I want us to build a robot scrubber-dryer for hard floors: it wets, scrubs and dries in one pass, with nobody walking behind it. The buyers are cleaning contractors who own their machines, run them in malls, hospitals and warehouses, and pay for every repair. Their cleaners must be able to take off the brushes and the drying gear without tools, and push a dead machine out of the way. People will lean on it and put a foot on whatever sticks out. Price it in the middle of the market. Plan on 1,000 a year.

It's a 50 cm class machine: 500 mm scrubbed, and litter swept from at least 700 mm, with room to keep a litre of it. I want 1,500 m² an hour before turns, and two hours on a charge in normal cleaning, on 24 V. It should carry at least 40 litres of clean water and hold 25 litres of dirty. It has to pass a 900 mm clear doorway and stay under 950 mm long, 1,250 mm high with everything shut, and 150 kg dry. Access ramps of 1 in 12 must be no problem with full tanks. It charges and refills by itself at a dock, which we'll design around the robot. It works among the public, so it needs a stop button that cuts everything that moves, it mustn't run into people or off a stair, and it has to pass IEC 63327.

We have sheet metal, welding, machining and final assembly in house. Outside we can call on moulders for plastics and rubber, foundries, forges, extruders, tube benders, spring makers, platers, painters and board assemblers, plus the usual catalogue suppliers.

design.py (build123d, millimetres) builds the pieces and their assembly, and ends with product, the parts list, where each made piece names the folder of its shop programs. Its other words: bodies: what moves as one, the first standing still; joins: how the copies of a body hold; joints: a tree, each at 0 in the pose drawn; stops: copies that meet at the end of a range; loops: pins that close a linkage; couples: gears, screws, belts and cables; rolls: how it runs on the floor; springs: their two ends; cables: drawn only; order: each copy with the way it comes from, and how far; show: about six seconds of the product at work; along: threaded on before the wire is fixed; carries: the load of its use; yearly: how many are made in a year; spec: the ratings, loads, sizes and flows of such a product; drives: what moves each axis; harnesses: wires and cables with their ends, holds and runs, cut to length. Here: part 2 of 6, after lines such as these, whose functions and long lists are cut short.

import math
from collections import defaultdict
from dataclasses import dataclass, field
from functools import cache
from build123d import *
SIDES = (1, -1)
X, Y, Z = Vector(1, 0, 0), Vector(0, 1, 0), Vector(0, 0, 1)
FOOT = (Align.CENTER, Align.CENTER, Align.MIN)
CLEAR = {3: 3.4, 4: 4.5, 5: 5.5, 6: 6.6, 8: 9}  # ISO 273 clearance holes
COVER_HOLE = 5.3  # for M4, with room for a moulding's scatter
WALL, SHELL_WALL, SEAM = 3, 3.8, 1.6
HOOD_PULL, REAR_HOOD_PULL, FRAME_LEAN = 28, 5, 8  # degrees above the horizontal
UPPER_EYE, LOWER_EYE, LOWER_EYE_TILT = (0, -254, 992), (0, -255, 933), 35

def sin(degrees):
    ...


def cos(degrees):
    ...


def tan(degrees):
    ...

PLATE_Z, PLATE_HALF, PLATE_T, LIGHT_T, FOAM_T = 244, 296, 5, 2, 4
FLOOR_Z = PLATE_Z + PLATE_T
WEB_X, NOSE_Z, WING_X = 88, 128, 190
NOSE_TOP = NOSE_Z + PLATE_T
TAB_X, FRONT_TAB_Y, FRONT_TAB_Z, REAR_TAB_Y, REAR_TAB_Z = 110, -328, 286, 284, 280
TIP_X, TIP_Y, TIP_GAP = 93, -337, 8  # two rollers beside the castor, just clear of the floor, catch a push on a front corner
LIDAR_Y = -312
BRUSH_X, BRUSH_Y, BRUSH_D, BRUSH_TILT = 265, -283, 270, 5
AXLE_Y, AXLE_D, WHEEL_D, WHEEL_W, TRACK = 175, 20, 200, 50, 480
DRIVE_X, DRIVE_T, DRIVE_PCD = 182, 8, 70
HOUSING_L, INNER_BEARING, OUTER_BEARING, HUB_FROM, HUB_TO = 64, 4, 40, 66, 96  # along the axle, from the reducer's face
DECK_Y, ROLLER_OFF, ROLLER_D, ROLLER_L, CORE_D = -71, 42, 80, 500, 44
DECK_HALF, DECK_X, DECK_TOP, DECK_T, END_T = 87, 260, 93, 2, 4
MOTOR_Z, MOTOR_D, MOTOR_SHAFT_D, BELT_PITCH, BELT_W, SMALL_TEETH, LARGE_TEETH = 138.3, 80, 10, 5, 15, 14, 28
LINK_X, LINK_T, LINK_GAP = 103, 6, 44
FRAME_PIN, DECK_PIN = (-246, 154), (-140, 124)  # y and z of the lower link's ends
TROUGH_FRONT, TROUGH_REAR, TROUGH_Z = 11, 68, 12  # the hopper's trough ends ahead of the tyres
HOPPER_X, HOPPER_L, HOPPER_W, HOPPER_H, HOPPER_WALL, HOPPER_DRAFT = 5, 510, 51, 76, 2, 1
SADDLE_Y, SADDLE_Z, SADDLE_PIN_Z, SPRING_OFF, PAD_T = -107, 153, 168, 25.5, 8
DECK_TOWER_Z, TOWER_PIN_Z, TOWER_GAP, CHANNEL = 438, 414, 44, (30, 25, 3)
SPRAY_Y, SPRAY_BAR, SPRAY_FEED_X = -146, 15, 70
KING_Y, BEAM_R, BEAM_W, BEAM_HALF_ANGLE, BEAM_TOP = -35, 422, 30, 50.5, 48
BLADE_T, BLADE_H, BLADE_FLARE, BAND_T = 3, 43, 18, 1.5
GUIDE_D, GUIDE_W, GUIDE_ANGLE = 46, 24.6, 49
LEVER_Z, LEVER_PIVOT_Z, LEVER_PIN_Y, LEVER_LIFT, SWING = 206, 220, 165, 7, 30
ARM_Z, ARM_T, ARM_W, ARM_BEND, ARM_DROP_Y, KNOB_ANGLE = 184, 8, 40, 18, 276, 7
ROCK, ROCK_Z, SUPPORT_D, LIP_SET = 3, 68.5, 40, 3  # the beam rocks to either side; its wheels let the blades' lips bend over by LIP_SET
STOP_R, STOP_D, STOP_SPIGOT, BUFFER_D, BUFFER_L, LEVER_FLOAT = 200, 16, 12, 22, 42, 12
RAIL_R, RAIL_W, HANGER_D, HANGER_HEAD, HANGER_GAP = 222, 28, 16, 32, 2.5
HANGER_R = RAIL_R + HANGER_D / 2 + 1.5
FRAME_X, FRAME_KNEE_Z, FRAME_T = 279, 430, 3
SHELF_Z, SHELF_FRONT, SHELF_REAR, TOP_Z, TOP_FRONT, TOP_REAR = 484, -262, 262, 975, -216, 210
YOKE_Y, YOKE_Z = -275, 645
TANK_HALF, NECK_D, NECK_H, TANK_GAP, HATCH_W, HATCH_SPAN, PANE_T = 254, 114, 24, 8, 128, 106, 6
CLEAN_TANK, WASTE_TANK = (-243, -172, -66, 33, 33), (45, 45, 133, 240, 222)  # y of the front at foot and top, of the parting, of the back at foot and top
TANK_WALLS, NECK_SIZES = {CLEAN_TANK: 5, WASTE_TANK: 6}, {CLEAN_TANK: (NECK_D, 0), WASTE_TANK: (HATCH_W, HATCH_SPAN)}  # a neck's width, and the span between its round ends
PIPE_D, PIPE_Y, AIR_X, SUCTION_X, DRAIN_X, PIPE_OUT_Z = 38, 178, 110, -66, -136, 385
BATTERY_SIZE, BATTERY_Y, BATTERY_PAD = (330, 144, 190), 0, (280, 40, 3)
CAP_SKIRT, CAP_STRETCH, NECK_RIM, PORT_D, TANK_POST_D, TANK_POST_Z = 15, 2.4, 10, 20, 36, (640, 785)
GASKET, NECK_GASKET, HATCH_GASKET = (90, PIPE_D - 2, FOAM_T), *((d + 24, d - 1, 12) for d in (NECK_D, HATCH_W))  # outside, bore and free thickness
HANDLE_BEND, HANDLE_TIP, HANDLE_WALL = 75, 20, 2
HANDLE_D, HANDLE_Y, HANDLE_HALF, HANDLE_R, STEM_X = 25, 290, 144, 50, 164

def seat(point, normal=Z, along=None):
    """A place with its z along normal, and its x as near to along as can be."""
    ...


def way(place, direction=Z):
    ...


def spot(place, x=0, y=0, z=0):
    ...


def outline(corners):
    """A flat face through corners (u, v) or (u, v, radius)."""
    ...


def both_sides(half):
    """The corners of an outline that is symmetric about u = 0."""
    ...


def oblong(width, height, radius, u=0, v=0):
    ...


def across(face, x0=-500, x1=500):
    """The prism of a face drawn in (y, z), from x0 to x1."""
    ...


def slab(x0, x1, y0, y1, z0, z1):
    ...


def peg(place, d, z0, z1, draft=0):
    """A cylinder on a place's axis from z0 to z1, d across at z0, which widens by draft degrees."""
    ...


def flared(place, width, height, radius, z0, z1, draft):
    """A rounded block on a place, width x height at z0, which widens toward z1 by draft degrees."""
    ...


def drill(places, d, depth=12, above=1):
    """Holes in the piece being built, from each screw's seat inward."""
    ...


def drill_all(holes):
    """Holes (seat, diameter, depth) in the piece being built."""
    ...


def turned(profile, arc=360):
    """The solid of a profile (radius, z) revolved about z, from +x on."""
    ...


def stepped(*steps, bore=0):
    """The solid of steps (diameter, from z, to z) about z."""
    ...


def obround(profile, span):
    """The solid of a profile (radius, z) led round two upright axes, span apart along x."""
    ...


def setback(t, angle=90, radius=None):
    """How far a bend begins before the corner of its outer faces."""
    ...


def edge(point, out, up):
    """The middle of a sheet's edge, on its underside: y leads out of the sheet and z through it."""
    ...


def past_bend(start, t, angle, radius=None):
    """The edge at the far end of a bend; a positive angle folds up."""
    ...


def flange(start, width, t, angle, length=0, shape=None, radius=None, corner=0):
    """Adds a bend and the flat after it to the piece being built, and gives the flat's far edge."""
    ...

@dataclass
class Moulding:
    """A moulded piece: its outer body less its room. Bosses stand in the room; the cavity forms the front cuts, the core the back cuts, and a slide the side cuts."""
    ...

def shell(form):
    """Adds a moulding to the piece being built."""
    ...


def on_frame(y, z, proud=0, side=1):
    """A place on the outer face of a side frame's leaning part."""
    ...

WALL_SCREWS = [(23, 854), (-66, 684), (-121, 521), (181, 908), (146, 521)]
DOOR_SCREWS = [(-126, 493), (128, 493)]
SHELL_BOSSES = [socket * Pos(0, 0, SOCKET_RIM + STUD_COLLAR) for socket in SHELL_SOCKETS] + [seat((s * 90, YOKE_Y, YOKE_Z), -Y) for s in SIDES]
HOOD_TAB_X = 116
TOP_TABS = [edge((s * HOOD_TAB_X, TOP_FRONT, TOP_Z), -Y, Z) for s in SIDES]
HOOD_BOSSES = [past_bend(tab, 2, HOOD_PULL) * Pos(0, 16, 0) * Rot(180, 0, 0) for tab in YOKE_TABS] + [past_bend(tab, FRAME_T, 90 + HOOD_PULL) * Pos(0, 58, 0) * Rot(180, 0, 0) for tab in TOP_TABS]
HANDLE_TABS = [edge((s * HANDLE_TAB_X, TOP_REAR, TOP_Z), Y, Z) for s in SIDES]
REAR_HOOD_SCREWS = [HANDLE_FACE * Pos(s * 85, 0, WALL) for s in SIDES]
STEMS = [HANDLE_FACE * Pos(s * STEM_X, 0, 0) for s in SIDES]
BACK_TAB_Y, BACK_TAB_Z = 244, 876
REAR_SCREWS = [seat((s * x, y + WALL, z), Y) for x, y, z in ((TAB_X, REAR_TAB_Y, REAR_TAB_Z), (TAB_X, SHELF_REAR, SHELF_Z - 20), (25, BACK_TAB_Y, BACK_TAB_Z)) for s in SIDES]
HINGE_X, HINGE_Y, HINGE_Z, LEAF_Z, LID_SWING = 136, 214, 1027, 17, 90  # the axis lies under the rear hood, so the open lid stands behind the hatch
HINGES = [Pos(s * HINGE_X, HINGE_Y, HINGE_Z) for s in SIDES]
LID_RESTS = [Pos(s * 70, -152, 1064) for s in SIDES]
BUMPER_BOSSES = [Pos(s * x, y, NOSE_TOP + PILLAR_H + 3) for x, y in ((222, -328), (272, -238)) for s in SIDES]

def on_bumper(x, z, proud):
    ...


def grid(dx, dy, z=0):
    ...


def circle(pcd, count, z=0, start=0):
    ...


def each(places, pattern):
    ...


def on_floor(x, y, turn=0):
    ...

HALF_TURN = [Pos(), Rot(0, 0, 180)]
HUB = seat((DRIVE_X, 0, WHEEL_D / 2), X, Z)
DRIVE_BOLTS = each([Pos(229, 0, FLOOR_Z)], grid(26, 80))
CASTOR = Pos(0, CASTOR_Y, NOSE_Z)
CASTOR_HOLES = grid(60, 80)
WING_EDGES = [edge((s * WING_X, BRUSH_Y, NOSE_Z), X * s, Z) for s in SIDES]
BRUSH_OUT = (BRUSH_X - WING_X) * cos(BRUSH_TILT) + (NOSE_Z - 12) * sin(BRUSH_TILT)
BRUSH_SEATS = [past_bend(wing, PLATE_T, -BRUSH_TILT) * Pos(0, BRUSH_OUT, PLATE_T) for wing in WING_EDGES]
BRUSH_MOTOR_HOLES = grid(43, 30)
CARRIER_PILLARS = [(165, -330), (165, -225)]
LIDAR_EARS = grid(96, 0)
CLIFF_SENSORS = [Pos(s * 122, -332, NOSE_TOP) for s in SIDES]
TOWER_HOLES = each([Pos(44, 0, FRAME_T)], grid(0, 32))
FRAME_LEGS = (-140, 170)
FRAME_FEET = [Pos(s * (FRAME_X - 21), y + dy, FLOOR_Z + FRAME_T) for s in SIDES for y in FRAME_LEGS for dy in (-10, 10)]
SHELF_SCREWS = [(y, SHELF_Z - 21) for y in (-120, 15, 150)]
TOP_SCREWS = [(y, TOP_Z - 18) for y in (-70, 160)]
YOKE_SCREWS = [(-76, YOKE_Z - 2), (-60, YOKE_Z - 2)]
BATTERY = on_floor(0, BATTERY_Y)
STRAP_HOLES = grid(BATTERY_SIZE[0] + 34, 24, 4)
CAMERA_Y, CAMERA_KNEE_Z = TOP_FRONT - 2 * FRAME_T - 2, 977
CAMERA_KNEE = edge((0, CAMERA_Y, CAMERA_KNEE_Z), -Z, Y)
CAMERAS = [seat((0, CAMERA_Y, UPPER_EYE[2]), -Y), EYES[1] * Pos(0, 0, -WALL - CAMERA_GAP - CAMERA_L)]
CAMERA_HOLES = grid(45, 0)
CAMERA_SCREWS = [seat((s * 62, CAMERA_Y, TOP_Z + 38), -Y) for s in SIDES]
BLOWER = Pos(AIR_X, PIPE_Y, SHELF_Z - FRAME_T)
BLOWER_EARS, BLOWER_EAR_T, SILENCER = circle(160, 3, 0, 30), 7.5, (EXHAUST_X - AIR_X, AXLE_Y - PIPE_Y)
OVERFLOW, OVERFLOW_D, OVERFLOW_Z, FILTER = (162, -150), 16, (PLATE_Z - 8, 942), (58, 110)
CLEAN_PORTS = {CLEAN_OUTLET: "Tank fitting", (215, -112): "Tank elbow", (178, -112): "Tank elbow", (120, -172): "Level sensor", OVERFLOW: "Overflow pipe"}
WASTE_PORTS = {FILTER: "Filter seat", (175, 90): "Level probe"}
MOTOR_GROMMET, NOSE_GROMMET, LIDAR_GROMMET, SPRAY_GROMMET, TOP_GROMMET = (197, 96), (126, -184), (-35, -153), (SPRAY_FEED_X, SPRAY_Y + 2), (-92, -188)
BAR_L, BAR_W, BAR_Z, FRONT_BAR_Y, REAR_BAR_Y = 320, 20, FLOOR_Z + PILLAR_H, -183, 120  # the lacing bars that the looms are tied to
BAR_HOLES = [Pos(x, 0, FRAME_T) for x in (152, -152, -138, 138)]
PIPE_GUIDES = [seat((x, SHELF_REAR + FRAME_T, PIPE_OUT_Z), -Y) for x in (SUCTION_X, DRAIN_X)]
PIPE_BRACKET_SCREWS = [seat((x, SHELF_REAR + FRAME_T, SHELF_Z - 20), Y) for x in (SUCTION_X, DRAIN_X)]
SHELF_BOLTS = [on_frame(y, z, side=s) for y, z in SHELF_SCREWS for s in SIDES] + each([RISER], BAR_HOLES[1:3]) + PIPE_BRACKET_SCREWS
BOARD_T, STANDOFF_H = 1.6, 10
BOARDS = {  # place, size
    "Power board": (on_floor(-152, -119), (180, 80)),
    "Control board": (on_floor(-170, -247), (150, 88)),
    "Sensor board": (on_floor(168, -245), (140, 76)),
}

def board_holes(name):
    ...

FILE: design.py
def make_nose_plate():
    with BuildPart() as plate:
        horn = on_bumper(WING_X - 6, NOSE_TOP, -WALL - 1).position.Y  # two horns take a knock on the bumper
        extrude(Pos(0, 0, NOSE_Z) * outline(both_sides([(136, -352, 8), (152, horn, 8), (WING_X, horn, 10), (WING_X, -206, 12)])), PLATE_T)
        for wing in WING_EDGES:
            flange(wing, 66, PLATE_T, -BRUSH_TILT, BRUSH_OUT + 26, corner=10)
        extrude([Pos(0, 0, NOSE_Z) * oblong(16, 56, 4, s * (LINK_X + 4), -206) for s in SIDES], PLATE_T, mode=Mode.SUBTRACT)  # room for the lower links as the rollers wear
        drill(BRUSH_SEATS, 27)
        add([place * slab(-13.5, 13.5, 0, 30, -6, 1) for place in BRUSH_SEATS], mode=Mode.SUBTRACT)
        drill(each(BRUSH_SEATS, BRUSH_MOTOR_HOLES), CLEAR[5])
        drill(each([CASTOR], CASTOR_HOLES), CLEAR[8], above=6)
        drill([Pos(s * x, y, NOSE_TOP) for x, y in CARRIER_PILLARS for s in SIDES] + each([Pos(0, LIDAR_Y, NOSE_TOP)], LIDAR_EARS), 5)
        drill(CLIFF_SENSORS, 16)
        drill(each(CLIFF_SENSORS, grid(38, 0)), 4)
    return plate.part


TIP_AXLES = [seat((s * TIP_X, TIP_Y, GUIDE_D / 2 + TIP_GAP), X * -s) for s in SIDES]


def make_roller_leg():
    with BuildPart() as leg:
        z = TIP_AXLES[0].position.Z
        with BuildSketch(Plane.YZ):
            add(outline([(TIP_Y - 15, NOSE_Z), (TIP_Y + 25, NOSE_Z), (TIP_Y + 15, z - 13, 10), (TIP_Y - 15, z - 13, 10)]))
            with Locations((TIP_Y, z)):
                Circle(3, mode=Mode.SUBTRACT)
        extrude(amount=PLATE_T / 2, both=True)
    return leg.part


def make_bumper_carrier():
    with BuildPart() as carrier:
        with BuildSketch():
            add(outline([(153, -342, 10), (232, -340, 10), (286, -240, 10), (280, -226, 6), (153, -213, 10)]))
            add(outline([(178, -316, 6), (214, -314, 6), (250, -246, 6), (178, -238, 6)]), mode=Mode.SUBTRACT)
            with Locations(*CARRIER_PILLARS):
                Circle(CLEAR[5] / 2, mode=Mode.SUBTRACT)
            with Locations(*((place.position.X, place.position.Y) for place in BUMPER_BOSSES[::2])):
                Circle(2.5, mode=Mode.SUBTRACT)
        extrude(amount=1.5, both=True)
    return carrier.part


def tower_cheek(top_z, slot):
    with BuildPart() as cheek:
        pin_z, foot = top_z - FLOOR_Z, setback(FRAME_T)
        with BuildSketch(Plane.YZ.offset(TOWER_GAP / 2)):
            add(outline(both_sides([(27, foot), (27, 40), (15, pin_z + slot + 15, 12)])))
            with Locations((0, pin_z + slot / 2)):
                if slot:
                    SlotCenterToCenter(slot, 10.3, 90, mode=Mode.SUBTRACT)
                else:
                    Circle(5.1, mode=Mode.SUBTRACT)
        extrude(amount=FRAME_T)
        flange(edge((TOWER_GAP / 2, 0, foot), -Z, X), 54, FRAME_T, 90, 24, corner=5)
        drill(TOWER_HOLES, CLEAR[5])
    return cheek.part


def make_tower_cheek():
    return tower_cheek(DECK_TOWER_Z, 0)


def make_slotted_cheek():
    """The squeegee's actuator rises in the slot, so that the blades follow the floor by their weight."""
    return tower_cheek(TOWER_PIN_Z, LEVER_FLOAT)


def make_lacing_bar():
    with BuildPart() as bar:
        with BuildSketch():
            RectangleRounded(BAR_L, BAR_W, 4)
            with GridLocations(40, BAR_W + 4, 7, 2):  # notches keep the ties from sliding
                Circle(4, mode=Mode.SUBTRACT)
        extrude(amount=FRAME_T)
        drill(BAR_HOLES, CLEAR[5])
    return bar.part


def make_battery_tray():
    with BuildPart() as tray:
        length, width, _ = BATTERY_SIZE
        half = width / 2 - 1.5
        with BuildSketch():
            Rectangle(length, 2 * half)
            RectangleRounded(length + 52, 44, 5)
            RectangleRounded(length - 70, width - 60, 15, mode=Mode.SUBTRACT)
        extrude(amount=2)
        for s in SIDES:
            flange(edge((0, s * half, 0), Y * s, Z), length, 2, 90, 16, corner=4)
        drill(STRAP_HOLES, CLEAR[5])
    return tray.part


STRAP_W, STRAP_HALF, STRAP_H = 44, BATTERY_SIZE[0] / 2 + 0.5, BATTERY_SIZE[2] + 5
GATE_SCREWS = [seat((STRAP_HALF + 2, s * 12, STRAP_H + 14), X) for s in SIDES]


def make_battery_strap():
    with BuildPart() as strap:
        right, left = 2 - STRAP_HALF, STRAP_HALF - setback(2)
        add(slab(right, left, -STRAP_W / 2, STRAP_W / 2, STRAP_H, STRAP_H + 2))
        leg = flange(edge((right, 0, STRAP_H), -X, Z), STRAP_W, 2, -90, STRAP_H - 8)
        flange(leg, STRAP_W, 2, 90, 21, corner=5)
        flange(edge((left, 0, STRAP_H), X, Z), STRAP_W, 2, 90, 18, corner=5)
        drill(STRAP_HOLES + GATE_SCREWS, 6)
        drill(each([BATTERY.inverse()], ROOF_SCREWS), CLEAR[4])
    return strap.part


def make_battery_gate():
    """The strap's left leg, which comes off to let the battery out."""
    with BuildPart() as gate:
        x, foot = STRAP_HALF, 2 + setback(2)
        add(across(outline(both_sides([(STRAP_W / 2, foot), (STRAP_W / 2, STRAP_H + 22, 5)])), x, x + 2))
        flange(edge((x, 0, foot), -Z, X), STRAP_W, 2, 90, 21, corner=5)
        drill(STRAP_HOLES + GATE_SCREWS, 6)
    return gate.part


SPLASH_HALF, SPLASH_FRONT, SPLASH_REAR, SPLASH_TOP, SPLASH_WALL = 253, -316, -195, 378, 2.5
SPLASH_EARS = [Pos(s * (SPLASH_HALF + 8), -215, FLOOR_Z + 3) for s in SIDES]


def splash_cover_form():
    """A roof over the computer and the boards ahead of the shelf. Air and looms pass its open rear, under the shelf."""
    def box(inset, z0):
        depth = SPLASH_REAR + 60 - SPLASH_FRONT
        return flared(Pos(0, SPLASH_FRONT + depth / 2, 0), 2 * (SPLASH_HALF - inset), depth - 2 * inset, 38 - inset, z0, SPLASH_TOP - inset, -1)

    ears = [flared(ear, 22, 24, 5, -3, 0, -2) for ear in SPLASH_EARS]
    notches = [flared(on_floor(s * TAB_X, SPLASH_FRONT), 36, 20, 3, -1, FRONT_TAB_Z - FLOOR_Z + 13, -1) for s in SIDES]  # the chassis's tabs pass them, and then stand before them
    rear = across(outline([(SPLASH_REAR + 3, PLATE_Z - 30), (SPLASH_REAR - 4, SPLASH_TOP + 30), (0, SPLASH_TOP + 30), (0, PLATE_Z - 30)]))
    return Moulding(box(0, FLOOR_Z).fuse(*ears), box(SPLASH_WALL, FLOOR_Z - 1), front=[rear, *(peg(ear, COVER_HOLE, 1, -4) for ear in SPLASH_EARS)], back=notches)


def make_splash_cover():
    with BuildPart() as cover:
        shell(splash_cover_form())
    return cover.part


ROOF_Z, ROOF_LEFT, ROOF_RIGHT, ROOF_FRONT, ROOF_REAR = FLOOR_Z + STRAP_H + LIGHT_T + 5, -56, -246, -166, -76
ROOF_SCREWS = [Pos(x, BATTERY_Y - 12, ROOF_Z + LIGHT_T) for x in (-145, -90)]
CONTACTOR_ROOF, CONTACTOR_ROOF_H, ROOF_SLOPE = on_floor(-135, 183), 115, 10
CONTACTOR_ROOF_HOLES = each([Pos(0, 15, LIGHT_T)], grid(36, 0))


def make_board_roof():
    """It roofs the power board and the battery's plug, and its wall parts them from the pumps and valves. The fuses are reached from the right door."""
    with BuildPart() as roof:
        bend, (right, left) = ROOF_LEFT - setback(LIGHT_T), (screw.position for screw in ROOF_SCREWS)
        tongue = [(left.X + 10, ROOF_REAR, 5), (left.X + 10, left.Y + 10, 6), (right.X - 10, left.Y + 10, 6), (right.X - 10, ROOF_REAR, 10)]
        extrude(Pos(0, 0, ROOF_Z) * outline([(ROOF_RIGHT, ROOF_FRONT, 8), (bend, ROOF_FRONT), (bend, ROOF_REAR), *tongue, (ROOF_RIGHT, ROOF_REAR, 8)]), LIGHT_T)
        flange(edge((bend, (ROOF_FRONT + ROOF_REAR) / 2, ROOF_Z), X, Z), ROOF_REAR - ROOF_FRONT, LIGHT_T, -90, ROOF_Z - FLOOR_Z - LIGHT_T, corner=6)
        drill(ROOF_SCREWS, CLEAR[4])
    return roof.part


def make_contactor_roof():
    """What drips from the recovery tank's seals and the shelf's holes runs off behind the contactor."""
    with BuildPart() as roof:
        foot, right, left = setback(LIGHT_T), -38, 74
        with BuildSketch(Plane.XZ):
            add(outline([(-30, foot), (30, foot), (30, 20, 8), (left, CONTACTOR_ROOF_H - 20, 8), (left, CONTACTOR_ROOF_H), (right, CONTACTOR_ROOF_H), (right, CONTACTOR_ROOF_H - 20), (-30, 20)]))
        extrude(amount=-LIGHT_T)
        flange(edge((0, 0, foot), -Z, Y), 60, LIGHT_T, 90, 20, corner=5)
        flange(edge(((left + right) / 2, 0, CONTACTOR_ROOF_H), Z, Y), left - right, LIGHT_T, ROOF_SLOPE - 90, 76, corner=8)
        drill(CONTACTOR_ROOF_HOLES, CLEAR[4])
    return roof.part


def make_battery_pad():
    with BuildPart() as pad:
        extrude(oblong(*BATTERY_PAD), FOAM_T)
    return pad.part


@cache
def make_left_side_frame():
    with BuildPart() as frame:
        foot, knee = FLOOR_Z + setback(FRAME_T), FRAME_KNEE_Z - setback(FRAME_T, FRAME_LEAN)
        front, rear = FRAME_LEGS[0] - 20, FRAME_LEGS[1] + 20
        middle, half, height = (front + rear) / 2, (rear - front) / 2, (TOP_Z - FRAME_KNEE_Z) / cos(FRAME_LEAN)
        arch = BATTERY_SIZE[1] / 2 + 8  # the battery slides out between the legs, once door, roller driver, tie post and gate are off
        upper = outline([(-half, 0), (half, 0), (half, 130), (half - 62, height, 10), (-half - 3, height, 10), (-half - 3, 400), (-half, 380)])
        upper -= [oblong(180, 270, 30, -40, 255), oblong(170, 50, 20, -20, 475), oblong(2 * arch, 42, 8, middle - BATTERY_Y)]
        for outer, s in ((front, -1), (rear, 1)):
            inner = BATTERY_Y + s * arch
            add(across(outline([(outer, foot), (outer - s * 40, foot), (outer - s * 40, foot + 20), (inner, knee - 20), (inner, knee), (outer, knee)]), FRAME_X - FRAME_T, FRAME_X))
            flange(edge((FRAME_X, (outer + inner) / 2, knee), Z, -X), abs(outer - inner), FRAME_T, FRAME_LEAN, 5)
        start = past_bend(edge((FRAME_X, middle, knee), Z, -X), FRAME_T, FRAME_LEAN)
        extrude(start * upper.face(), FRAME_T, way(start))
        for y in FRAME_LEGS:
            flange(edge((FRAME_X, y, foot), -Z, -X), 40, FRAME_T, 90, 24, corner=5)
        drill(FRAME_FEET[:4], 6, 4)
        drill([on_frame(*point) for point in WALL_SCREWS + DOOR_SCREWS + YOKE_SCREWS], CLEAR[4])
        drill([on_frame(*point) for point in SHELF_SCREWS + TOP_SCREWS], 6)
    return frame.part


def make_right_side_frame():
    return mirror(make_left_side_frame(), Plane.YZ)


def between_frames(top_z):
    """Half the width of a plate's flat between the side frames."""
    return FRAME_X - (top_z - FRAME_KNEE_Z) * tan(FRAME_LEAN) - FRAME_T / cos(FRAME_LEAN) - setback(FRAME_T, 90 - FRAME_LEAN)


def tank_feet(tank):
    return [Pos(x, tank[2], SHELF_Z) for x in ((0, 195) if tank is CLEAN_TANK else (-100, 0))]  # the shelf has no hole above the power board


def make_shelf():
    with BuildPart() as shelf:
        z, half, front, rear = SHELF_Z - FRAME_T, between_frames(SHELF_Z), SHELF_FRONT + setback(FRAME_T), SHELF_REAR - setback(FRAME_T)
        extrude(Pos(0, 0, z) * outline(both_sides([(225, front), (half, -215), (half, 200), (190, rear)])), FRAME_T)
        for s in SIDES:
            flange(edge((s * half, 15, z), X * s, Z), 330, FRAME_T, FRAME_LEAN - 90, 27, corner=5)
        flange(edge((0, front, z), -Y, Z), 440, FRAME_T, -90, 40, corner=5)
        flange(edge((0, rear, z), Y, Z), 360, FRAME_T, -90, 27, corner=5)
        drill(SHELF_BOLTS, CLEAR[5])
        drill(REAR_SCREWS[2:4], CLEAR[4])
        drill([Pos(x, PIPE_Y, SHELF_Z) for x in (AIR_X, SUCTION_X, DRAIN_X)], 56, 4)
        drill([Pos(x, y, SHELF_Z) for x, y in CLEAN_PORTS | WASTE_PORTS], 30, 4)
        drill(tank_feet(CLEAN_TANK) + tank_feet(WASTE_TANK), 43, 4)
        drill(each([BLOWER], BLOWER_EARS), 5, 1, 4)
    return shelf.part


NECKS = [Pos(0, CLEAN_TANK[2], TOP_Z), Pos(0, WASTE_TANK[2], TOP_Z)]
HINGE_FEET = [Pos(0, y, TOP_Z + FRAME_T + 3 - HINGE_Z) for y in (-64, -38)]
SPEAKER = Pos(-126, -20, TOP_Z + FRAME_T) * Rot(0, 0, 90)
SPEAKER_SCREWS = each([SPEAKER], grid(72, 0, 3))
TOP_BOLTS = [on_frame(y, z, side=s) for y, z in TOP_SCREWS for s in SIDES]
TOP_FIXINGS = REAR_HOOD_SCREWS + REAR_SCREWS[4:] + each(HINGES, HINGE_FEET) + SPEAKER_SCREWS
REST_FEET = [Pos(rest.position.X, rest.position.Y, TOP_Z + FRAME_T) for rest in LID_RESTS]


def make_top_plate():
    with BuildPart() as plate:
        half, back = between_frames(TOP_Z + FRAME_T), BACK_TAB_Y - setback(FRAME_T)
        extrude(Pos(0, 0, TOP_Z) * outline(both_sides([(135, TOP_FRONT), (half, -110), (half, 188), (180, TOP_REAR), (40, TOP_REAR, 4), (40, back)])), FRAME_T)
        for s, hood_tab, handle_tab in zip(SIDES, TOP_TABS, HANDLE_TABS):
            flange(edge((s * half, 45, TOP_Z), X * s, Z), 270, FRAME_T, FRAME_LEAN - 90, 27, corner=5)
            flange(hood_tab, 26, FRAME_T, 90 + HOOD_PULL, 67, corner=6)
            flange(handle_tab, 108, FRAME_T, 90 + REAR_HOOD_PULL, 24, corner=9)
            flange(edge((s * 62, TOP_FRONT, TOP_Z), -Y, Z), 22, FRAME_T, 90, 41, corner=5)
        flange(edge((0, back, TOP_Z), Y, Z), 80, FRAME_T, -90, TOP_Z - BACK_TAB_Z + 8, corner=8)
        drill(NECKS[:1], NECK_D + 4, 1, 4)
        with BuildSketch(Plane(NECKS[1])):
            SlotCenterToCenter(HATCH_SPAN, HATCH_W + 4)
        extrude(amount=FRAME_T, mode=Mode.SUBTRACT)
        drill([Pos(*TOP_GROMMET, TOP_Z)], 30, 1, 4)
        drill(TOP_BOLTS + REST_FEET, CLEAR[5])
        drill(HOOD_BOSSES[2:], CLEAR[4], 4)
        drill(STEMS, CLEAR[8], 4)
        drill(TOP_FIXINGS + CAMERA_SCREWS, CLEAR[4], 7)
    return plate.part


GUSSETS = [Pos(s * STEM_X + off, 0, 0) for s in SIDES for off in (-11, 11)]


def make_handle_gusset():
    """One to each side of a handle stem's screw carries the tab's load into the top plate."""
    with BuildPart() as gusset:
        tab, z = past_bend(HANDLE_TABS[0], FRAME_T, 90 + REAR_HOOD_PULL), TOP_Z + FRAME_T
        low, high = (spot(tab, 0, up, FRAME_T) for up in (1, 24))
        with BuildSketch(Plane.YZ):
            add(outline([(TOP_REAR - 80, z), (TOP_REAR - 1, z), (low.Y, low.Z), (high.Y, high.Z), (high.Y - 10, high.Z), (TOP_REAR - 80, z + 5)]))
        extrude(amount=FRAME_T / 2, both=True)
    return gusset.part


def make_camera_bracket():
    with BuildPart() as bracket:
        with BuildSketch(Plane.XZ.offset(-CAMERA_Y - 2)):
            add(outline(both_sides([(36, CAMERA_KNEE_Z), (36, TOP_Z + 29, 3), (71, TOP_Z + 29, 4), (71, TOP_Z + 47, 4)])))
        extrude(amount=2)
        reach = (CAMERAS[1].position - past_bend(CAMERA_KNEE, 2, LOWER_EYE_TILT - 90).position).dot(way(CAMERAS[1])) - setback(2)
        flange(flange(CAMERA_KNEE, 72, 2, LOWER_EYE_TILT - 90, reach), 72, 2, 90, 25, corner=4)  # it holds the lower camera close behind its window
        drill(each(CAMERAS, CAMERA_HOLES), CLEAR[3], 3)
        drill(CAMERA_SCREWS, CLEAR[4])
    return bracket.part


def make_yoke():
    """The strap behind the front shell and the hood, whose legs lie on the side frames."""
    with BuildPart() as yoke:
        diagonal, half = 95, 20
        starts = []
        for s in SIDES:
            leg = on_frame(YOKE_Y, YOKE_Z, 2, s)
            starts.append(edge(spot(leg, z=-4 - diagonal * cos(45)), way(leg), Y))
        low, high = sorted((spot(starts[0], u) for u in (-half, half)), key=lambda p: p.Z)
        corners = [(low.X - 12, low.Z - 12 * tan(FRAME_LEAN)), (low.X, low.Z), (high.X, high.Z), (HOOD_TAB_X + 13, high.Z - 3, 4), (HOOD_TAB_X + 13, 722), (HOOD_TAB_X - 13, 722), (HOOD_TAB_X - 13, high.Z - 3, 4)]
        extrude(Plane.XZ.offset(-YOKE_Y - 2) * outline(both_sides(corners)), 2)
        for start in starts:
            flange(flange(start, 2 * half, 2, 45, diagonal), 2 * half, 2, 45, 153, corner=6)
        drill(SHELL_BOSSES[2:] + HOOD_BOSSES[:2], CLEAR[4], 3)
        drill([on_frame(y, z, 2, s) for y, z in YOKE_SCREWS for s in SIDES], 5, 3)
    return yoke.part


# ======== Handle

HANDLE_STEM_L = (HANDLE_Y - STEMS[0].position.Y) / cos(REAR_HOOD_PULL)
HANDLE_Z = spot(STEMS[0], z=HANDLE_STEM_L).Z + HANDLE_R - math.sqrt(HANDLE_R ** 2 - (STEM_X - HANDLE_HALF) ** 2)
HANDLE = Pos(0, HANDLE_Y, HANDLE_Z)
HANDLE_ENDS = [turn * Pos(HANDLE_HALF, 0, -HANDLE_R) * Rot(0, HANDLE_BEND, 0) * Pos(HANDLE_TIP, 0, HANDLE_R) * Rot(0, 90, 0) for turn in HALF_TURN]
HANDLE_HOLES = [(HANDLE.inverse() * stem * Pos(0, 0, HANDLE_STEM_L - HANDLE_D / 2) * Rot(180, 0, 0), 12.2, 10) for stem in STEMS]


def tube(corners, radius, d, wall):
    """Adds a tube bent through corners to the piece being built."""
    with BuildLine(mode=Mode.PRIVATE) as path:
        FilletPolyline(*corners, radius=radius)
    line = path.wire()
    add(Solid.sweep(seat(line @ 0, line % 0) * Face(Wire.make_circle(d / 2), [Wire.make_circle(d / 2 - wall)]), line))


def make_handle():
    with BuildPart() as handle:
        left, right = HANDLE_ENDS
        to_corner = -HANDLE_TIP - HANDLE_R * tan(HANDLE_BEND / 2)
        tube([left.position, spot(left, z=to_corner), spot(right, z=to_corner), right.position], HANDLE_R, HANDLE_D, HANDLE_WALL)
        drill_all(HANDLE_HOLES)
    return handle.part


def make_handle_stem():
    with BuildPart() as stem:
        length = round(HANDLE_STEM_L - HANDLE_D / 2 - 0.1, 1)
        add(stepped((20, 0, length), (12, length, length + 6)))
        drill([Rot(180, 0, 0)], 8, 17)
        drill([Rot(180, 0, 0)], 6.8, 21)
    return stem.part


# ======== Tanks and pipes


def tank_body(tank, neck, inset=0):
    """A tank that narrows toward its top. Flutes and two hollow posts, these with draft from the parting, brace its broad faces against water and vacuum."""
    front_low, front_high, parting, back_low, back_high = tank
    with BuildPart(mode=Mode.PRIVATE) as solid:
        sections = []
        for z, front, back in ((SHELF_Z + inset, front_low, back_low), (TOP_Z - TANK_GAP - inset, front_high, back_high)):
            half = TANK_HALF - (z - SHELF_Z) * tan(FRAME_LEAN) - inset
            sections.append(Pos(0, 0, z) * outline(both_sides([(half, front + inset), (half, back - inset)])))
        loft(sections, ruled=True)
        fillet(solid.edges(), 24 - inset)
        for z in TANK_POST_Z:
            waist, mouth = TANK_POST_D / 2 + inset, TANK_POST_D / 2 + inset + 200 * tan(2.5)
            add(seat((0, parting, z), Y) * turned([(0, -200), (mouth, -200), (waist, 0), (mouth, 200), (0, 200)]), mode=Mode.SUBTRACT)
            fillet([rim for rim in solid.edges() if math.hypot((rim @ 0.3).X, (rim @ 0.3).Z - z) < mouth and rim.geom_type != GeomType.LINE and abs((rim @ 0).Y - parting) > 1], 12 - inset)
        for x in (-130, 130):
            for low, high, out in ((front_low, front_high, -1), (back_low, back_high, 1)):
                a, b = (Vector(x, low + (high - low) * t + out * 17, SHELF_Z + (TOP_Z - SHELF_Z) * t) for t in (0.14, 0.84))
                r, length = 24 + inset, (b - a).length
                add(seat(a, b - a, Y * out) * turned([(0, -r), (r, -r, r - 2), (r, length + r, r - 2), (0, length + r)]), mode=Mode.SUBTRACT)
        width, span = NECK_SIZES[tank]
        r, roof, blend = width / 2 - inset, -TANK_GAP - inset, inset - 0.2
        collar = [(r + inset, -22), (r + inset, roof + 0.1), (r, roof + inset / 3, blend - 1.6)] if inset else [(r, -22)]
        add(neck * obround([(0, -22), *collar, (r, NECK_H - inset, 7 - inset), (0, NECK_H - inset)], span))
        side = [(21, inset + 0.1), (20 - inset, 5, blend)] if inset else []
        add([foot * turned([(0, 15), (21 if inset else 20, 15), *side, (20 - inset, inset - 10, 7 - inset), (0, inset - 10)]) for foot in tank_feet(tank)])
    return solid.part


def tank_openings(tank):
    """The holes routed in a tank's floor: x, y and diameter."""
    if tank is CLEAN_TANK:
        return [(x, y, PORT_D) for x, y in CLEAN_PORTS]
    return [(x, y, PORT_D) for x, y in WASTE_PORTS] + [(x, PIPE_Y, PIPE_D + 6) for x in (AIR_X, SUCTION_X, DRAIN_X)]


def hollow_tank(tank, neck):
    outer, room = tank_body(tank, neck), tank_body(tank, neck, TANK_WALLS[tank])
    with BuildPart() as part:
        add(outer)
        add(room, mode=Mode.SUBTRACT)
        width, span = NECK_SIZES[tank]
        add(neck * Pos(0, 0, NECK_H) * obround([(0, -8), (width / 2 - NECK_RIM, -8), (width / 2 - NECK_RIM, 1), (0, 1)], span), mode=Mode.SUBTRACT)
        for x, y, d in tank_openings(tank):
            drill([Pos(x, y, SHELF_Z + 8)], d, 10)
    return part.part


def make_clean_tank():
    return hollow_tank(CLEAN_TANK, NECKS[0])


def make_recovery_tank():
    return hollow_tank(WASTE_TANK, NECKS[1])


def cap_form(width, span, depth, opening):
    """A rubber cap with a tab, which is stretched over a neck."""
    def cup(r, z0, z1, draft):
        return obround([(0, z0), (r, z0), (r - (z1 - z0) * tan(draft), z1), (0, z1)], span)

    tab = flared(Pos(0, -width / 2 - 6), 30, 22, 6, -depth, 3 - depth, -1)
    return Moulding(cup(width / 2 + 3, -depth, 3, 1) + tab, cup((width - CAP_STRETCH) / 2, -depth - 1, 0, 0.6), front=[cup(opening / 2, -1, 4, 0)])


def vented_cap_form():
    return cap_form(NECK_D, 0, CAP_SKIRT, 3)


def hatch_rim_form():
    return cap_form(HATCH_W, HATCH_SPAN, CAP_SKIRT + PANE_T, HATCH_W - 30)


def make_hatch_rim():
    with BuildPart() as rim:
        shell(hatch_rim_form())
    return rim.part


RELIEF = seat((HATCH_SPAN / 2, -15, PANE_T), -Z)

def make_hatch_pane():
    """It lies on the recovery tank's neck and bears the vacuum. With it off, an arm and a hose reach all of the tank."""
    with BuildPart() as pane:
        with BuildSketch():
            SlotCenterToCenter(HATCH_SPAN, HATCH_W - 4)
        extrude(amount=PANE_T)
        drill([RELIEF], PORT_D, 1, PANE_T + 1)
    return pane.part


def make_vented_cap():
    with BuildPart() as cap:
        shell(vented_cap_form())
    return cap.part


PIPE_TOP, DRAIN_TOP, PIPE_END_Y, PIPE_BEND, PIPE_WALL = 925, SHELF_Z + 9, 332, 76, 1.5


def outlet_pipe(top_z):
    with BuildPart() as pipe:
        tube([(0, PIPE_Y, top_z), (0, PIPE_Y, PIPE_OUT_Z), (0, PIPE_END_Y, PIPE_OUT_Z)], PIPE_BEND, PIPE_D, PIPE_WALL)
    return pipe.part


def make_suction_pipe():
    return outlet_pipe(PIPE_TOP)


def make_drain_pipe():
    return outlet_pipe(DRAIN_TOP)


def make_air_pipe():
    with BuildPart() as pipe:
        with BuildSketch(Plane.XY.offset(SHELF_Z - 16)):
            Circle(PIPE_D / 2)
            Circle(PIPE_D / 2 - PIPE_WALL, mode=Mode.SUBTRACT)
        extrude(amount=PIPE_TOP - SHELF_Z + 16)
    return pipe.part


def make_overflow_pipe():
    """It leads what is overfilled down to the floor, past the electrics."""
    with BuildPart() as pipe:
        foot, mouth = OVERFLOW_Z
        with BuildSketch(Plane.XY.offset(foot - SHELF_Z)):
            Circle(OVERFLOW_D / 2)
            Circle(OVERFLOW_D / 2 - 1, mode=Mode.SUBTRACT)
        extrude(amount=mouth - foot)
    return pipe.part


def make_pipe_bracket():
    with BuildPart() as bracket:
        off, top_z = (SUCTION_X - DRAIN_X) / 2, SHELF_Z - 9
        with BuildSketch(Plane.XZ.offset(-SHELF_REAR - FRAME_T)):
            with Locations((DRAIN_X + off, 0)):
                add(outline(both_sides([(off + 30, PIPE_OUT_Z - 30, 20), (off + 30, PIPE_OUT_Z + 20, 20), (off + 12, top_z, 6), (off - 12, top_z, 6), (off - 12, top_z - 32, 8)])))
        extrude(amount=FRAME_T)
        drill(PIPE_GUIDES, PIPE_D + 6, 1, 4)
        drill(PIPE_BRACKET_SCREWS, 6)
    return bracket.part


def foam_ring(outside, bore, thickness, span=0):
    with BuildPart() as gasket:
        with BuildSketch():
            for d, mode in ((outside, Mode.ADD), (bore, Mode.SUBTRACT)):
                if span:
                    SlotCenterToCenter(span, d, mode=mode)
                else:
                    Circle(d / 2, mode=mode)
        extrude(amount=thickness)
    return gasket.part


def make_blower_gasket():
    return foam_ring(*GASKET)


def make_neck_gasket():
    return foam_ring(*NECK_GASKET)


def make_hatch_gasket():
    return foam_ring(*HATCH_GASKET, HATCH_SPAN)


def bare_board(name):
    with BuildPart() as board:
        with BuildSketch():
            RectangleRounded(*BOARDS[name][1], 3)
            with Locations(*board_holes(name)):
                Circle(1.6, mode=Mode.SUBTRACT)
        extrude(amount=BOARD_T)
    return board.part


def make_power_board():
    return bare_board("Power board")


def make_control_board():
    return bare_board("Control board")


def make_sensor_board():
    return bare_board("Sensor board")


# ======== Wheel drives

WHEEL_KEYS, WHEEL_KEY = (-15, 81), (6, 22, 3.5)  # DIN 6885 A: width, length, depth in the shaft
PULLEY_KEY_AT, PULLEY_KEY = 15, (4, 14, 2.5)
NIP = 0.01  # on the radius of a bearing's N7 seat in aluminium
DRIVE_SCREWS = circle(DRIVE_PCD, 4, 2 * DRIVE_T, 45)


def key_seat(shaft_d, z, key):
    return seat((shaft_d / 2 - key[2], 0, z), X, Z)


def parallel_key(key):
    with BuildPart(mode=Mode.PRIVATE) as part:
        with BuildSketch():
            SlotOverall(key[1], key[0])
        extrude(amount=key[0])
    return part.part


def tapped_end(place, d, depth):
    """A blind tapped hole with its deeper core hole."""
    drill([place], d, depth)
    drill([place], {5: 4.2, 6: 5, 8: 6.8}[d], depth + 4)


def make_drive_bracket():
    with BuildPart() as bracket:
        knee = PLATE_Z - setback(DRIVE_T, radius=10)
        add(across(outline(both_sides([(46, 52, 30), (55, 160), (55, knee)])), DRIVE_X, DRIVE_X + DRIVE_T))
        flange(edge((DRIVE_X, 0, knee), Z, X), 110, DRIVE_T, 90, 54, radius=10, corner=12)
        drill([HUB], 55.2, 1, 9)
        drill(each([HUB], DRIVE_SCREWS), CLEAR[6], 17)
        drill(DRIVE_BOLTS, 8, 14)
    return bracket.part


def make_axle_housing():
    with BuildPart() as housing:
        stop = OUTER_BEARING + 14
        add(turned([(24, 0.2), (27, 0.2), (27.5, 0.7), (27.5, DRIVE_T), (42, DRIVE_T), (42, 2 * DRIVE_T), (29, 2 * DRIVE_T), (29, HOUSING_L - 1), (28, HOUSING_L),
                    (20.5, HOUSING_L), (20, HOUSING_L - 1), (20, stop), (23.5 - NIP, stop), (23.5 - NIP, 1.2)]))  # seats for two 6204 and a 25 x 40 x 7 seal
        drill(DRIVE_SCREWS, CLEAR[6], DRIVE_T)
    return housing.part


def make_wheel_shaft():
    with BuildPart() as shaft:
        end, collar, r = HUB_TO - 1, INNER_BEARING + 14, AXLE_D / 2
        add(turned([(0, -30), (r - 0.5, -30), (r, -29), (r, collar), (r + 3, collar), (r + 3, OUTER_BEARING), (r, OUTER_BEARING), (r, end - 1), (r - 0.5, end), (0, end)]))
        add([key_seat(AXLE_D, z, WHEEL_KEY) * parallel_key(WHEEL_KEY) for z in WHEEL_KEYS], mode=Mode.SUBTRACT)
        tapped_end(Pos(0, 0, end), 8, 17)
    return shaft.part


def make_seal_sleeve():
    with BuildPart() as sleeve:
        length = HUB_FROM - OUTER_BEARING - 14
        add(turned([(10.02, 0), (12, 0), (12.5, 1), (12.5, length - 1), (12, length), (10.02, length)]))
    return sleeve.part


# ======== Roller deck. Its two ends are alike, half a turn apart.

DECK_ENDS = each([Pos(0, DECK_Y, 0)], HALF_TURN)
ROLLER_Z = ROLLER_D / 2
BELT_SPAN = math.hypot(ROLLER_OFF, MOTOR_Z - ROLLER_Z)
DRIVEN_END = seat((DECK_X, -ROLLER_OFF, ROLLER_Z), X, (0, ROLLER_OFF, MOTOR_Z - ROLLER_Z))
MOTOR_SEAT = DRIVEN_END * Pos(BELT_SPAN, 0, 0)
IDLE_END = seat((DECK_X + END_T, ROLLER_OFF, ROLLER_Z), X, (0, -ROLLER_OFF, MOTOR_Z - ROLLER_Z))
CARTRIDGE_SCREWS = circle(43, 3, END_T, 30)
IDLE_TURN = Rot(0, 0, 60)
MOTOR_SCREWS = circle(38, 4, END_T, 45)
COVER_EARS = [Pos(BELT_SPAN / 2, 35, 0), Pos(BELT_SPAN + 24, -27, 0)]
IDLER_SCREWS = [seat((DECK_X + 2 * END_T, y, 102), X) for y in (38, 70)]
STUB_D, STUB_HEAD, STUB_END, DRIVE_PIN_D, PIN_AT, CORE_PLAY = 12, 22, -52, 6, -42, 1.5
SHOULDER, BELT_COVER_H, EAR_T, PULLEY_HUB = (-22, END_T - 8), 36, 4.5, (20, 27, 35)  # the shoulder lies between a cartridge's bearings
DECK_SPRING, DECK_SPRING_L = (30, 2.8, 4.5, 54), SADDLE_Z - DECK_TOP - PAD_T  # outside, wire, coils and free length; fitted length
LUG_X = LINK_X + 8.5
NIPPLE_GROOVES = [(5.9, 8), (5.9, 14)]  # diameter and start; the hose grips in them
JETS = [60 * k - 210 for k in range(8)]
HOPPER_RIM = Pos(HOPPER_X, (TROUGH_FRONT + TROUGH_REAR) / 2, TROUGH_Z + DECK_T + HOPPER_H)
DRAINS = [HOPPER_RIM * Pos(x, 0, -HOPPER_H) for x in range(-220, 221, 40)]  # in the floors of hopper and trough
MAGNET_D, MAGNET_H, MAGNET_DOWN = 20, 6, 18
MAGNET = seat(spot(HOPPER_RIM, MAGNET_DOWN * tan(HOPPER_DRAFT) - HOPPER_L / 2, 0, -MAGNET_DOWN), (-cos(HOPPER_DRAFT), 0, -sin(HOPPER_DRAFT)))
HOPPER_STOP = MAGNET * Pos(0, spot(MAGNET, z=MAGNET_H + END_T / 2).Z - (DECK_TOP + TROUGH_Z) / 2, MAGNET_H + END_T / 2)
SPRING_SEATS = [Pos(0, SADDLE_Y + s * SPRING_OFF, DECK_TOP + PAD_T) for s in SIDES]


def make_deck_housing():
    """A roof over rollers and hopper. Its rear wall turns forward into the trough in which the hopper slides."""
    with BuildPart() as housing:
        z, bend, width = DECK_TOP - DECK_T, setback(DECK_T), 2 * DECK_X
        front, rear = DECK_Y - DECK_HALF + bend, TROUGH_REAR - bend
        extrude(Pos(0, 0, z) * outline(both_sides([(DECK_X, front), (DECK_X, rear)])), DECK_T)
        flange(edge((0, front, z), -Y, Z), width, DECK_T, -90, shape=outline(both_sides([(DECK_X, 0), (DECK_X, 44), (195, 44, 10), (175, 56, 10)])))  # its hem clears the side brushes
        wall = flange(edge((0, rear, z), Y, Z), width, DECK_T, -90, DECK_TOP - TROUGH_Z - 2 * bend)
        floor = flange(wall, width, DECK_T, -90, TROUGH_REAR - TROUGH_FRONT - 2 * bend)
        flange(floor, width, DECK_T, -90, 8)
        drill([Pos(SPRAY_FEED_X, SPRAY_Y, DECK_TOP), *each([Pos(0, 0, -PAD_T)], SPRING_SEATS)], 8.2, 3)
        drill(DRAINS, 22, 3)
    return housing.part


def make_hopper_stop():
    """It closes the trough's right end, and the hopper's magnet holds on it."""
    with BuildPart() as stop:
        with BuildSketch():
            RectangleRounded(TROUGH_REAR - TROUGH_FRONT - 2 * DECK_T, DECK_TOP - TROUGH_Z - 2 * DECK_T - 0.1, 4)
        extrude(amount=END_T / 2, both=True)
    return stop.part


def make_deck_end():
    with BuildPart() as plate:
        with BuildSketch(Plane.YZ.offset(DECK_X)):
            driven, idle = -DECK_HALF - 4, TROUGH_FRONT - DECK_Y + 1  # the hopper passes the idle side
            add(outline([(driven, 46, 6), (-ROLLER_OFF - 12, TROUGH_Z, 20), (-4, TROUGH_Z, 6), (-4, ROLLER_Z - 12), (ROLLER_OFF, ROLLER_Z + 28), (idle, ROLLER_Z + 28, 3), (idle, 116, 10),
                         (36, 178, 15), (-36, 178, 15), (driven, 101, 10)]))
            with Locations((ROLLER_OFF, ROLLER_Z)):  # the roller leaves through this arch
                Circle(ROLLER_D / 2 + 1.5, mode=Mode.SUBTRACT)
        extrude(amount=END_T)
        drill([DRIVEN_END], 34.2, 1, 5)
        drill(each([DRIVEN_END], CARTRIDGE_SCREWS), CLEAR[4])
        with BuildSketch(Plane(MOTOR_SEAT)):  # slots to tension the belt
            SlotOverall(25.2, 22.2)
            with Locations(*((place.position.X, place.position.Y) for place in MOTOR_SCREWS)):
                SlotOverall(7.5, CLEAR[4])
        extrude(amount=END_T, mode=Mode.SUBTRACT)
        drill(each([DRIVEN_END], COVER_EARS), 4, 1, 5)
        drill(IDLER_SCREWS, 4)
    return plate.part


def make_idler_plate():
    with BuildPart() as plate:
        add(across(outline([(2, 34, 8), (24, TROUGH_Z, 12), (60, TROUGH_Z, 12), (82, 36, 8), (82, 112, 10), (27, 112, 8), (2, 56, 8)]), DECK_X + END_T, DECK_X + 2 * END_T))
        drill([IDLE_END], 34.2, 1, 5)
        drill(each([IDLE_END * IDLE_TURN], CARTRIDGE_SCREWS), CLEAR[4])
        drill(IDLER_SCREWS, CLEAR[4])
    return plate.part


def make_roller_cartridge():
    with BuildPart() as cartridge:
        low, high = SHOULDER
        add(turned([(14.3, -30), (17, -30), (17.5, -29.5), (17.5, -6), (26, -6), (26, 0), (17, 0), (17, END_T - 0.5), (16.5, END_T), (14.3, END_T), (14 - NIP, END_T - 0.5),
                    (14 - NIP, high), (12, high), (12, low), (14 - NIP, low), (14 - NIP, -29.5)]))  # seats for two 6001
        drill(CARTRIDGE_SCREWS, 4, 10)
    return cartridge.part


def make_bearing_spacer():
    """As long as the shoulder, so that the end screw clamps the inner rings and not the balls."""
    return round_part((16, *SHOULDER), bore=STUB_D + 0.2)


def stub(head_end, tip):
    add(turned([(0, head_end), (10, head_end), (STUB_HEAD / 2, head_end + 1.5), (STUB_HEAD / 2, -31), (8, -31), (8, -30), (STUB_D / 2, -30), (STUB_D / 2, tip - 0.8), (5.6, tip), (0, tip)]))
    drill([seat((0, 0, PIN_AT), X)], DRIVE_PIN_D, 12, 12)
    tapped_end(Pos(0, 0, tip), 5, 11)


def make_drive_stub():
    with BuildPart() as shaft:
        stub(STUB_END, 26.5)
        add(key_seat(STUB_D, PULLEY_KEY_AT, PULLEY_KEY) * parallel_key(PULLEY_KEY), mode=Mode.SUBTRACT)
    return shaft.part


def make_idler_stub():
    with BuildPart() as shaft:
        stub(STUB_END - END_T, END_T - 0.5)
    return shaft.part


def belt_line(large, small):
    """The face inside a belt round two circles, BELT_SPAN apart."""
    lean = math.degrees(math.asin((large - small) / BELT_SPAN))
    a, b = ([Vector(x + r * sin(lean), s * r * cos(lean)) for s in SIDES] for x, r in ((0, large), (BELT_SPAN, small)))
    return Face(Wire([Edge.make_three_point_arc(a[0], (-large, 0), a[1]), Edge.make_line(a[1], b[1]), Edge.make_three_point_arc(b[1], (BELT_SPAN + small, 0), b[0]), Edge.make_line(b[0], a[0])]))


def belt_cover_form():
    def cup(inset, z0, z1):
        return Solid.make_loft([Pos(0, 0, z) * belt_line(*[28 - inset - z * tan(1.5)] * 2).outer_wire() for z in (z0, z1)], True)

    return Moulding(cup(0, 0, BELT_COVER_H).fuse(*(peg(ear, 22, 0, EAR_T, -2) for ear in COVER_EARS)), cup(2.2, -1, BELT_COVER_H - 2.2), front=[peg(ear, CLEAR[4], -1, EAR_T + 1) for ear in COVER_EARS])


def make_belt_cover():
    with BuildPart() as cover:
        shell(belt_cover_form())
    return cover.part


def make_deck_lug():
    with BuildPart() as lug:
        y, z = DECK_PIN
        with BuildSketch(Plane.YZ):
            add(outline([(y - 8, DECK_TOP), (y + 40, DECK_TOP), (y + 11, z + LINK_GAP + 11, 9), (y - 11, z + LINK_GAP + 11, 9), (y - 11, DECK_TOP + 6)]))
            with Locations((y, z), (y, z + LINK_GAP)):
                Circle(3, mode=Mode.SUBTRACT)
        extrude(amount=LINK_T)
    return lug.part


LINK_L = math.dist(FRAME_PIN, DECK_PIN)


def make_link():
    with BuildPart() as link:
        with BuildSketch():
            SlotCenterToCenter(LINK_L, 20)
            with GridLocations(LINK_L, 0, 2, 1):
                Circle(5, mode=Mode.SUBTRACT)
        extrude(amount=LINK_T)
    return link.part


def make_spring_pad():
    with BuildPart() as pad:
        with BuildSketch():
            RectangleRounded(80, 2 * SPRING_OFF + DECK_SPRING[0] + 2, 8)
            with GridLocations(0, 2 * SPRING_OFF, 1, 2):
                Circle(3, mode=Mode.SUBTRACT)
        extrude(amount=PAD_T)
    return pad.part


def channel(x0, x1):
    """Adds a length of the stock channel, along x and open upward."""
    width, height, wall = CHANNEL
    add(slab(x0, x1, -width / 2, width / 2, 0, height))
    add(slab(x0, x1, wall - width / 2, width / 2 - wall, wall, height), mode=Mode.SUBTRACT)


def in_web(x, d):
    return Pos(x, 0, 0) * Rot(180, 0, 0), d, CHANNEL[2] + d / 2


def in_flanges(x, z, d):
    return seat((x, CHANNEL[0] / 2, z), Y), d, CHANNEL[0] + d / 2


SADDLE_HOLES = [*(in_web(s * SPRING_OFF, 8.3) for s in SIDES), in_flanges(0, SADDLE_PIN_Z - SADDLE_Z, 10.1)]
SPRAY_HOLES = [(Pos(SPRAY_FEED_X, 0, SPRAY_BAR / 2), 8.2, 5), *((seat((x, 0, -SPRAY_BAR / 2), -Z), 1.5, 3) for x in JETS)]


def make_saddle():
    with BuildPart() as saddle:
        half = SPRING_OFF + DECK_SPRING[0] / 2
        channel(-half, half)
        drill_all(SADDLE_HOLES)
    return saddle.part


def make_deck_spring():
    with BuildPart() as spring:
        Cylinder(DECK_SPRING[0] / 2, DECK_SPRING_L, align=FOOT)
        Hole(DECK_SPRING[0] / 2 - DECK_SPRING[1])
    return spring.part


def make_spray_bar():
    with BuildPart() as bar:
        with BuildSketch(Plane.YZ):
            RectangleRounded(SPRAY_BAR, SPRAY_BAR, 2)
            RectangleRounded(SPRAY_BAR - 3, SPRAY_BAR - 3, 0.5, mode=Mode.SUBTRACT)
        extrude(amount=DECK_X, both=True)
        drill_all(SPRAY_HOLES)
    return bar.part


def make_spray_nipple():
    with BuildPart() as nipple:
        add(turned([(2, -4), (4, -4), (4, 0), (6, 0), (6, 4), (3.3, 4), (3.3, 20), (2.8, 24), (2, 24)]))
        add([stepped((7, z, z + 3), bore=d) for d, z in NIPPLE_GROOVES], mode=Mode.SUBTRACT)
    return nipple.part


def hopper_form():
    """A drawer behind the rear roller, which throws the litter over its low front. It is pulled out to the left by its tab."""
    tab, wall = HOPPER_RIM * Pos(HOPPER_L / 2 + 15, 0, 0), HOPPER_WALL
    outer = flared(HOPPER_RIM, HOPPER_L, HOPPER_W, 6, 0, -HOPPER_H, -HOPPER_DRAFT) + flared(tab, 44, 36, 5, 0, -3, -1)
    mouth = flared(HOPPER_RIM * Pos(0, -HOPPER_W / 2, -16), HOPPER_L - 24, 14, 2, 0, 17, 3)
    drains = [peg(place, 3, -1, 3) for place in each(DRAINS, grid(0, 14))]
    return Moulding(outer, flared(HOPPER_RIM, HOPPER_L - 2 * wall, HOPPER_W - 2 * wall, 4, 1, wall - HOPPER_H, -HOPPER_DRAFT), -Z, front=[*drains, peg(tab * Pos(2, 0, 0), 24, 1, -4, 2)], back=[mouth])


def make_hopper():
    with BuildPart() as hopper:
        shell(hopper_form())
        drill([MAGNET], CLEAR[4], 2 * HOPPER_WALL)
    return hopper.part


# ======== Squeegee. Its pieces have their origin on the floor under the king pin

KING = Pos(0, KING_Y, 0)
CROSS_SHAFT_D, CROSS_SHAFT_HALF, POST_X, POST_D, SPRING_Z, ANCHOR = 16, WEB_X - 1.5, 62, 8, 199, (12, 180)
LEVER_HOLES = [in_web(0, 12.1), in_flanges(0, LEVER_PIVOT_Z - LEVER_Z, CROSS_SHAFT_D + 0.25), in_flanges(LEVER_PIN_Y - KING_Y, LEVER_PIVOT_Z - LEVER_Z, 10.1)]
BOSS_Z, BOSS_L, ARM_BACK = 177.2, 25.6, ARM_DROP_Y - KING_Y + ARM_T
BLOCK_W, BLOCK_L, BLOCK_Z, BLOCK_SCREW_Z, BLOCK_SLOT, TONGUE_W = 30, 56, 14, 34, 6, 26
ROLL_Y, ROLL_Z = ARM_BACK + BLOCK_L - 10, SUPPORT_D / 2 + LIP_SET
KNUCKLE_W, KNUCKLE_H, KNUCKLE_L, KNUCKLE_FROM, CARRIER_T = 50, 25, 46, 3.2, 4
ROCK_PIN, ROCK_PIN_L = seat((0, ARM_BACK, ROCK_Z), Y), KNUCKLE_FROM + KNUCKLE_L + 1.2
HANGER = Pos(0, HANGER_R, ARM_Z + ARM_T)
KNUCKLE = ROCK_PIN * Pos(0, 0, KNUCKLE_FROM)
KNUCKLE_HOLES = [seat((s * KNUCKLE_W / 2, 0, z), X * s) for z in (9, KNUCKLE_L - 9) for s in SIDES]
PITCH_SCREWS = [KNUCKLE * hole * Pos(0, 0, CARRIER_T) for hole in KNUCKLE_HOLES]
BLOCK_SCREW = seat((0, ARM_BACK, BLOCK_SCREW_Z), -Y)
BAND_ANGLES, BAND_Z, BAND_H, BAND_HOLE = range(-45, 46, 15), 32, 20, 5
FRONT_BLADE_ANGLE, NOTCH_ANGLES, NOTCH_W, NOTCH_H, BRIM_Z = BEAM_HALF_ANGLE + 1, range(-40, 41, 10), 6, 7, BLADE_H
INNER_R, OUTER_R = BEAM_R - BEAM_W / 2, BEAM_R + BEAM_W / 2


def on_beam(angle, radius=BEAM_R, z=BEAM_TOP):
    return Rot(0, 0, -angle) * Pos(0, radius, z)


KNOBS = [on_beam(s * KNOB_ANGLE) for s in SIDES]
GUIDES = [on_beam(s * GUIDE_ANGLE, BEAM_R + 6) for s in SIDES]
ROLLS = [seat((s * BLOCK_W / 2, ROLL_Y, ROLL_Z), X * s) for s in SIDES]
FRONT_BAND_SCREWS = [on_beam(a, INNER_R - BLADE_T - BAND_T - 0.08, BAND_Z) * Rot(90, 0, 0) for a in BAND_ANGLES]
REAR_BAND_SCREWS = [on_beam(a, OUTER_R + BLADE_T + BAND_T, BAND_Z) * Rot(-90, 0, 0) for a in BAND_ANGLES]


def bowed(profile, half_angle):
    """A profile (radius, z) swept about the king pin, to both sides of the rear."""
    return Rot(0, 0, 90 - half_angle) * turned(profile, 2 * half_angle)


def hoop(radius, t, z0, z1, half_angle):
    return bowed([(radius, z0), (radius + t, z0), (radius + t, z1), (radius, z1)], half_angle)


def make_lift_lever():
    with BuildPart() as lever:
        channel(-20, LEVER_PIN_Y - KING_Y + 14)
        drill_all(LEVER_HOLES)
    return lever.part


def make_lift_rail():
    """A foot on the raised beam sets the arm's hanger down on it, so the load goes straight to the actuator's pin and spares the king pin."""
    with BuildPart() as rail:
        add(hoop(RAIL_R - RAIL_W, RAIL_W, LEVER_Z - ARM_T, LEVER_Z, SWING + 3))
        fillet(rail.edges().filter_by(Axis.Z), 5)
    return rail.part


def make_arm_hanger():
    """Its head runs clear above the lift rail while the squeegee bears only its own weight."""
    with BuildPart() as hanger:
        head, spigot, neck = LEVER_Z + HANGER_GAP - ARM_Z - ARM_T, STOP_SPIGOT / 2, HANGER_D / 2
        add(turned([(0, -6), (spigot, -6), (spigot, 0), (neck, 0), (neck, head), (HANGER_HEAD / 2, head), (HANGER_HEAD / 2, head + 2.5), (neck, head + 4.5), (0, head + 4.5)]))
    return hanger.part


def make_cross_shaft():
    with BuildPart() as shaft:
        half = CROSS_SHAFT_HALF
        Cylinder(CROSS_SHAFT_D / 2, 2 * half)
        chamfer(shaft.edges().filter_by(GeomType.CIRCLE), 0.5)
        for s in SIDES:
            tapped_end(seat((0, 0, s * half), Z * s), 6, 13)
            drill([seat((0, 0, s * POST_X), X)], POST_D, 9, 9)
    return shaft.part


def make_stop_post():
    with BuildPart() as post:
        foot = ARM_Z - 9
        add(turned([(0, foot), (STOP_D / 2 - 1, foot), (STOP_D / 2, foot + 1), (STOP_D / 2, PLATE_Z), (STOP_SPIGOT / 2, PLATE_Z), (STOP_SPIGOT / 2, FLOOR_Z - 1), (0, FLOOR_Z - 1)]))
    return post.part


def make_spring_post():
    with BuildPart() as post:
        add(stepped((11, SPRING_Z - 5, SPRING_Z - 1), (POST_D - 0.1, SPRING_Z - 1, LEVER_PIVOT_Z + 8)))
    return post.part


def make_king_pin():
    with BuildPart() as pin:
        foot = BOSS_Z - 1.2
        add(turned([(0, foot), (7.5, foot), (7.98, foot + 0.8), (7.98, LEVER_Z - 2), (12, LEVER_Z - 2), (12, LEVER_Z), (6, LEVER_Z), (6, LEVER_Z + 3), (0, LEVER_Z + 3)]))
        tapped_end(seat((0, 0, foot), -Z), 6, 13)
    return pin.part


def make_arm_boss():
    with BuildPart() as part:
        Cylinder(14, BOSS_L, align=FOOT)
        Hole(9)
        chamfer(part.edges().filter_by(GeomType.CIRCLE), 0.5)
    return part.part
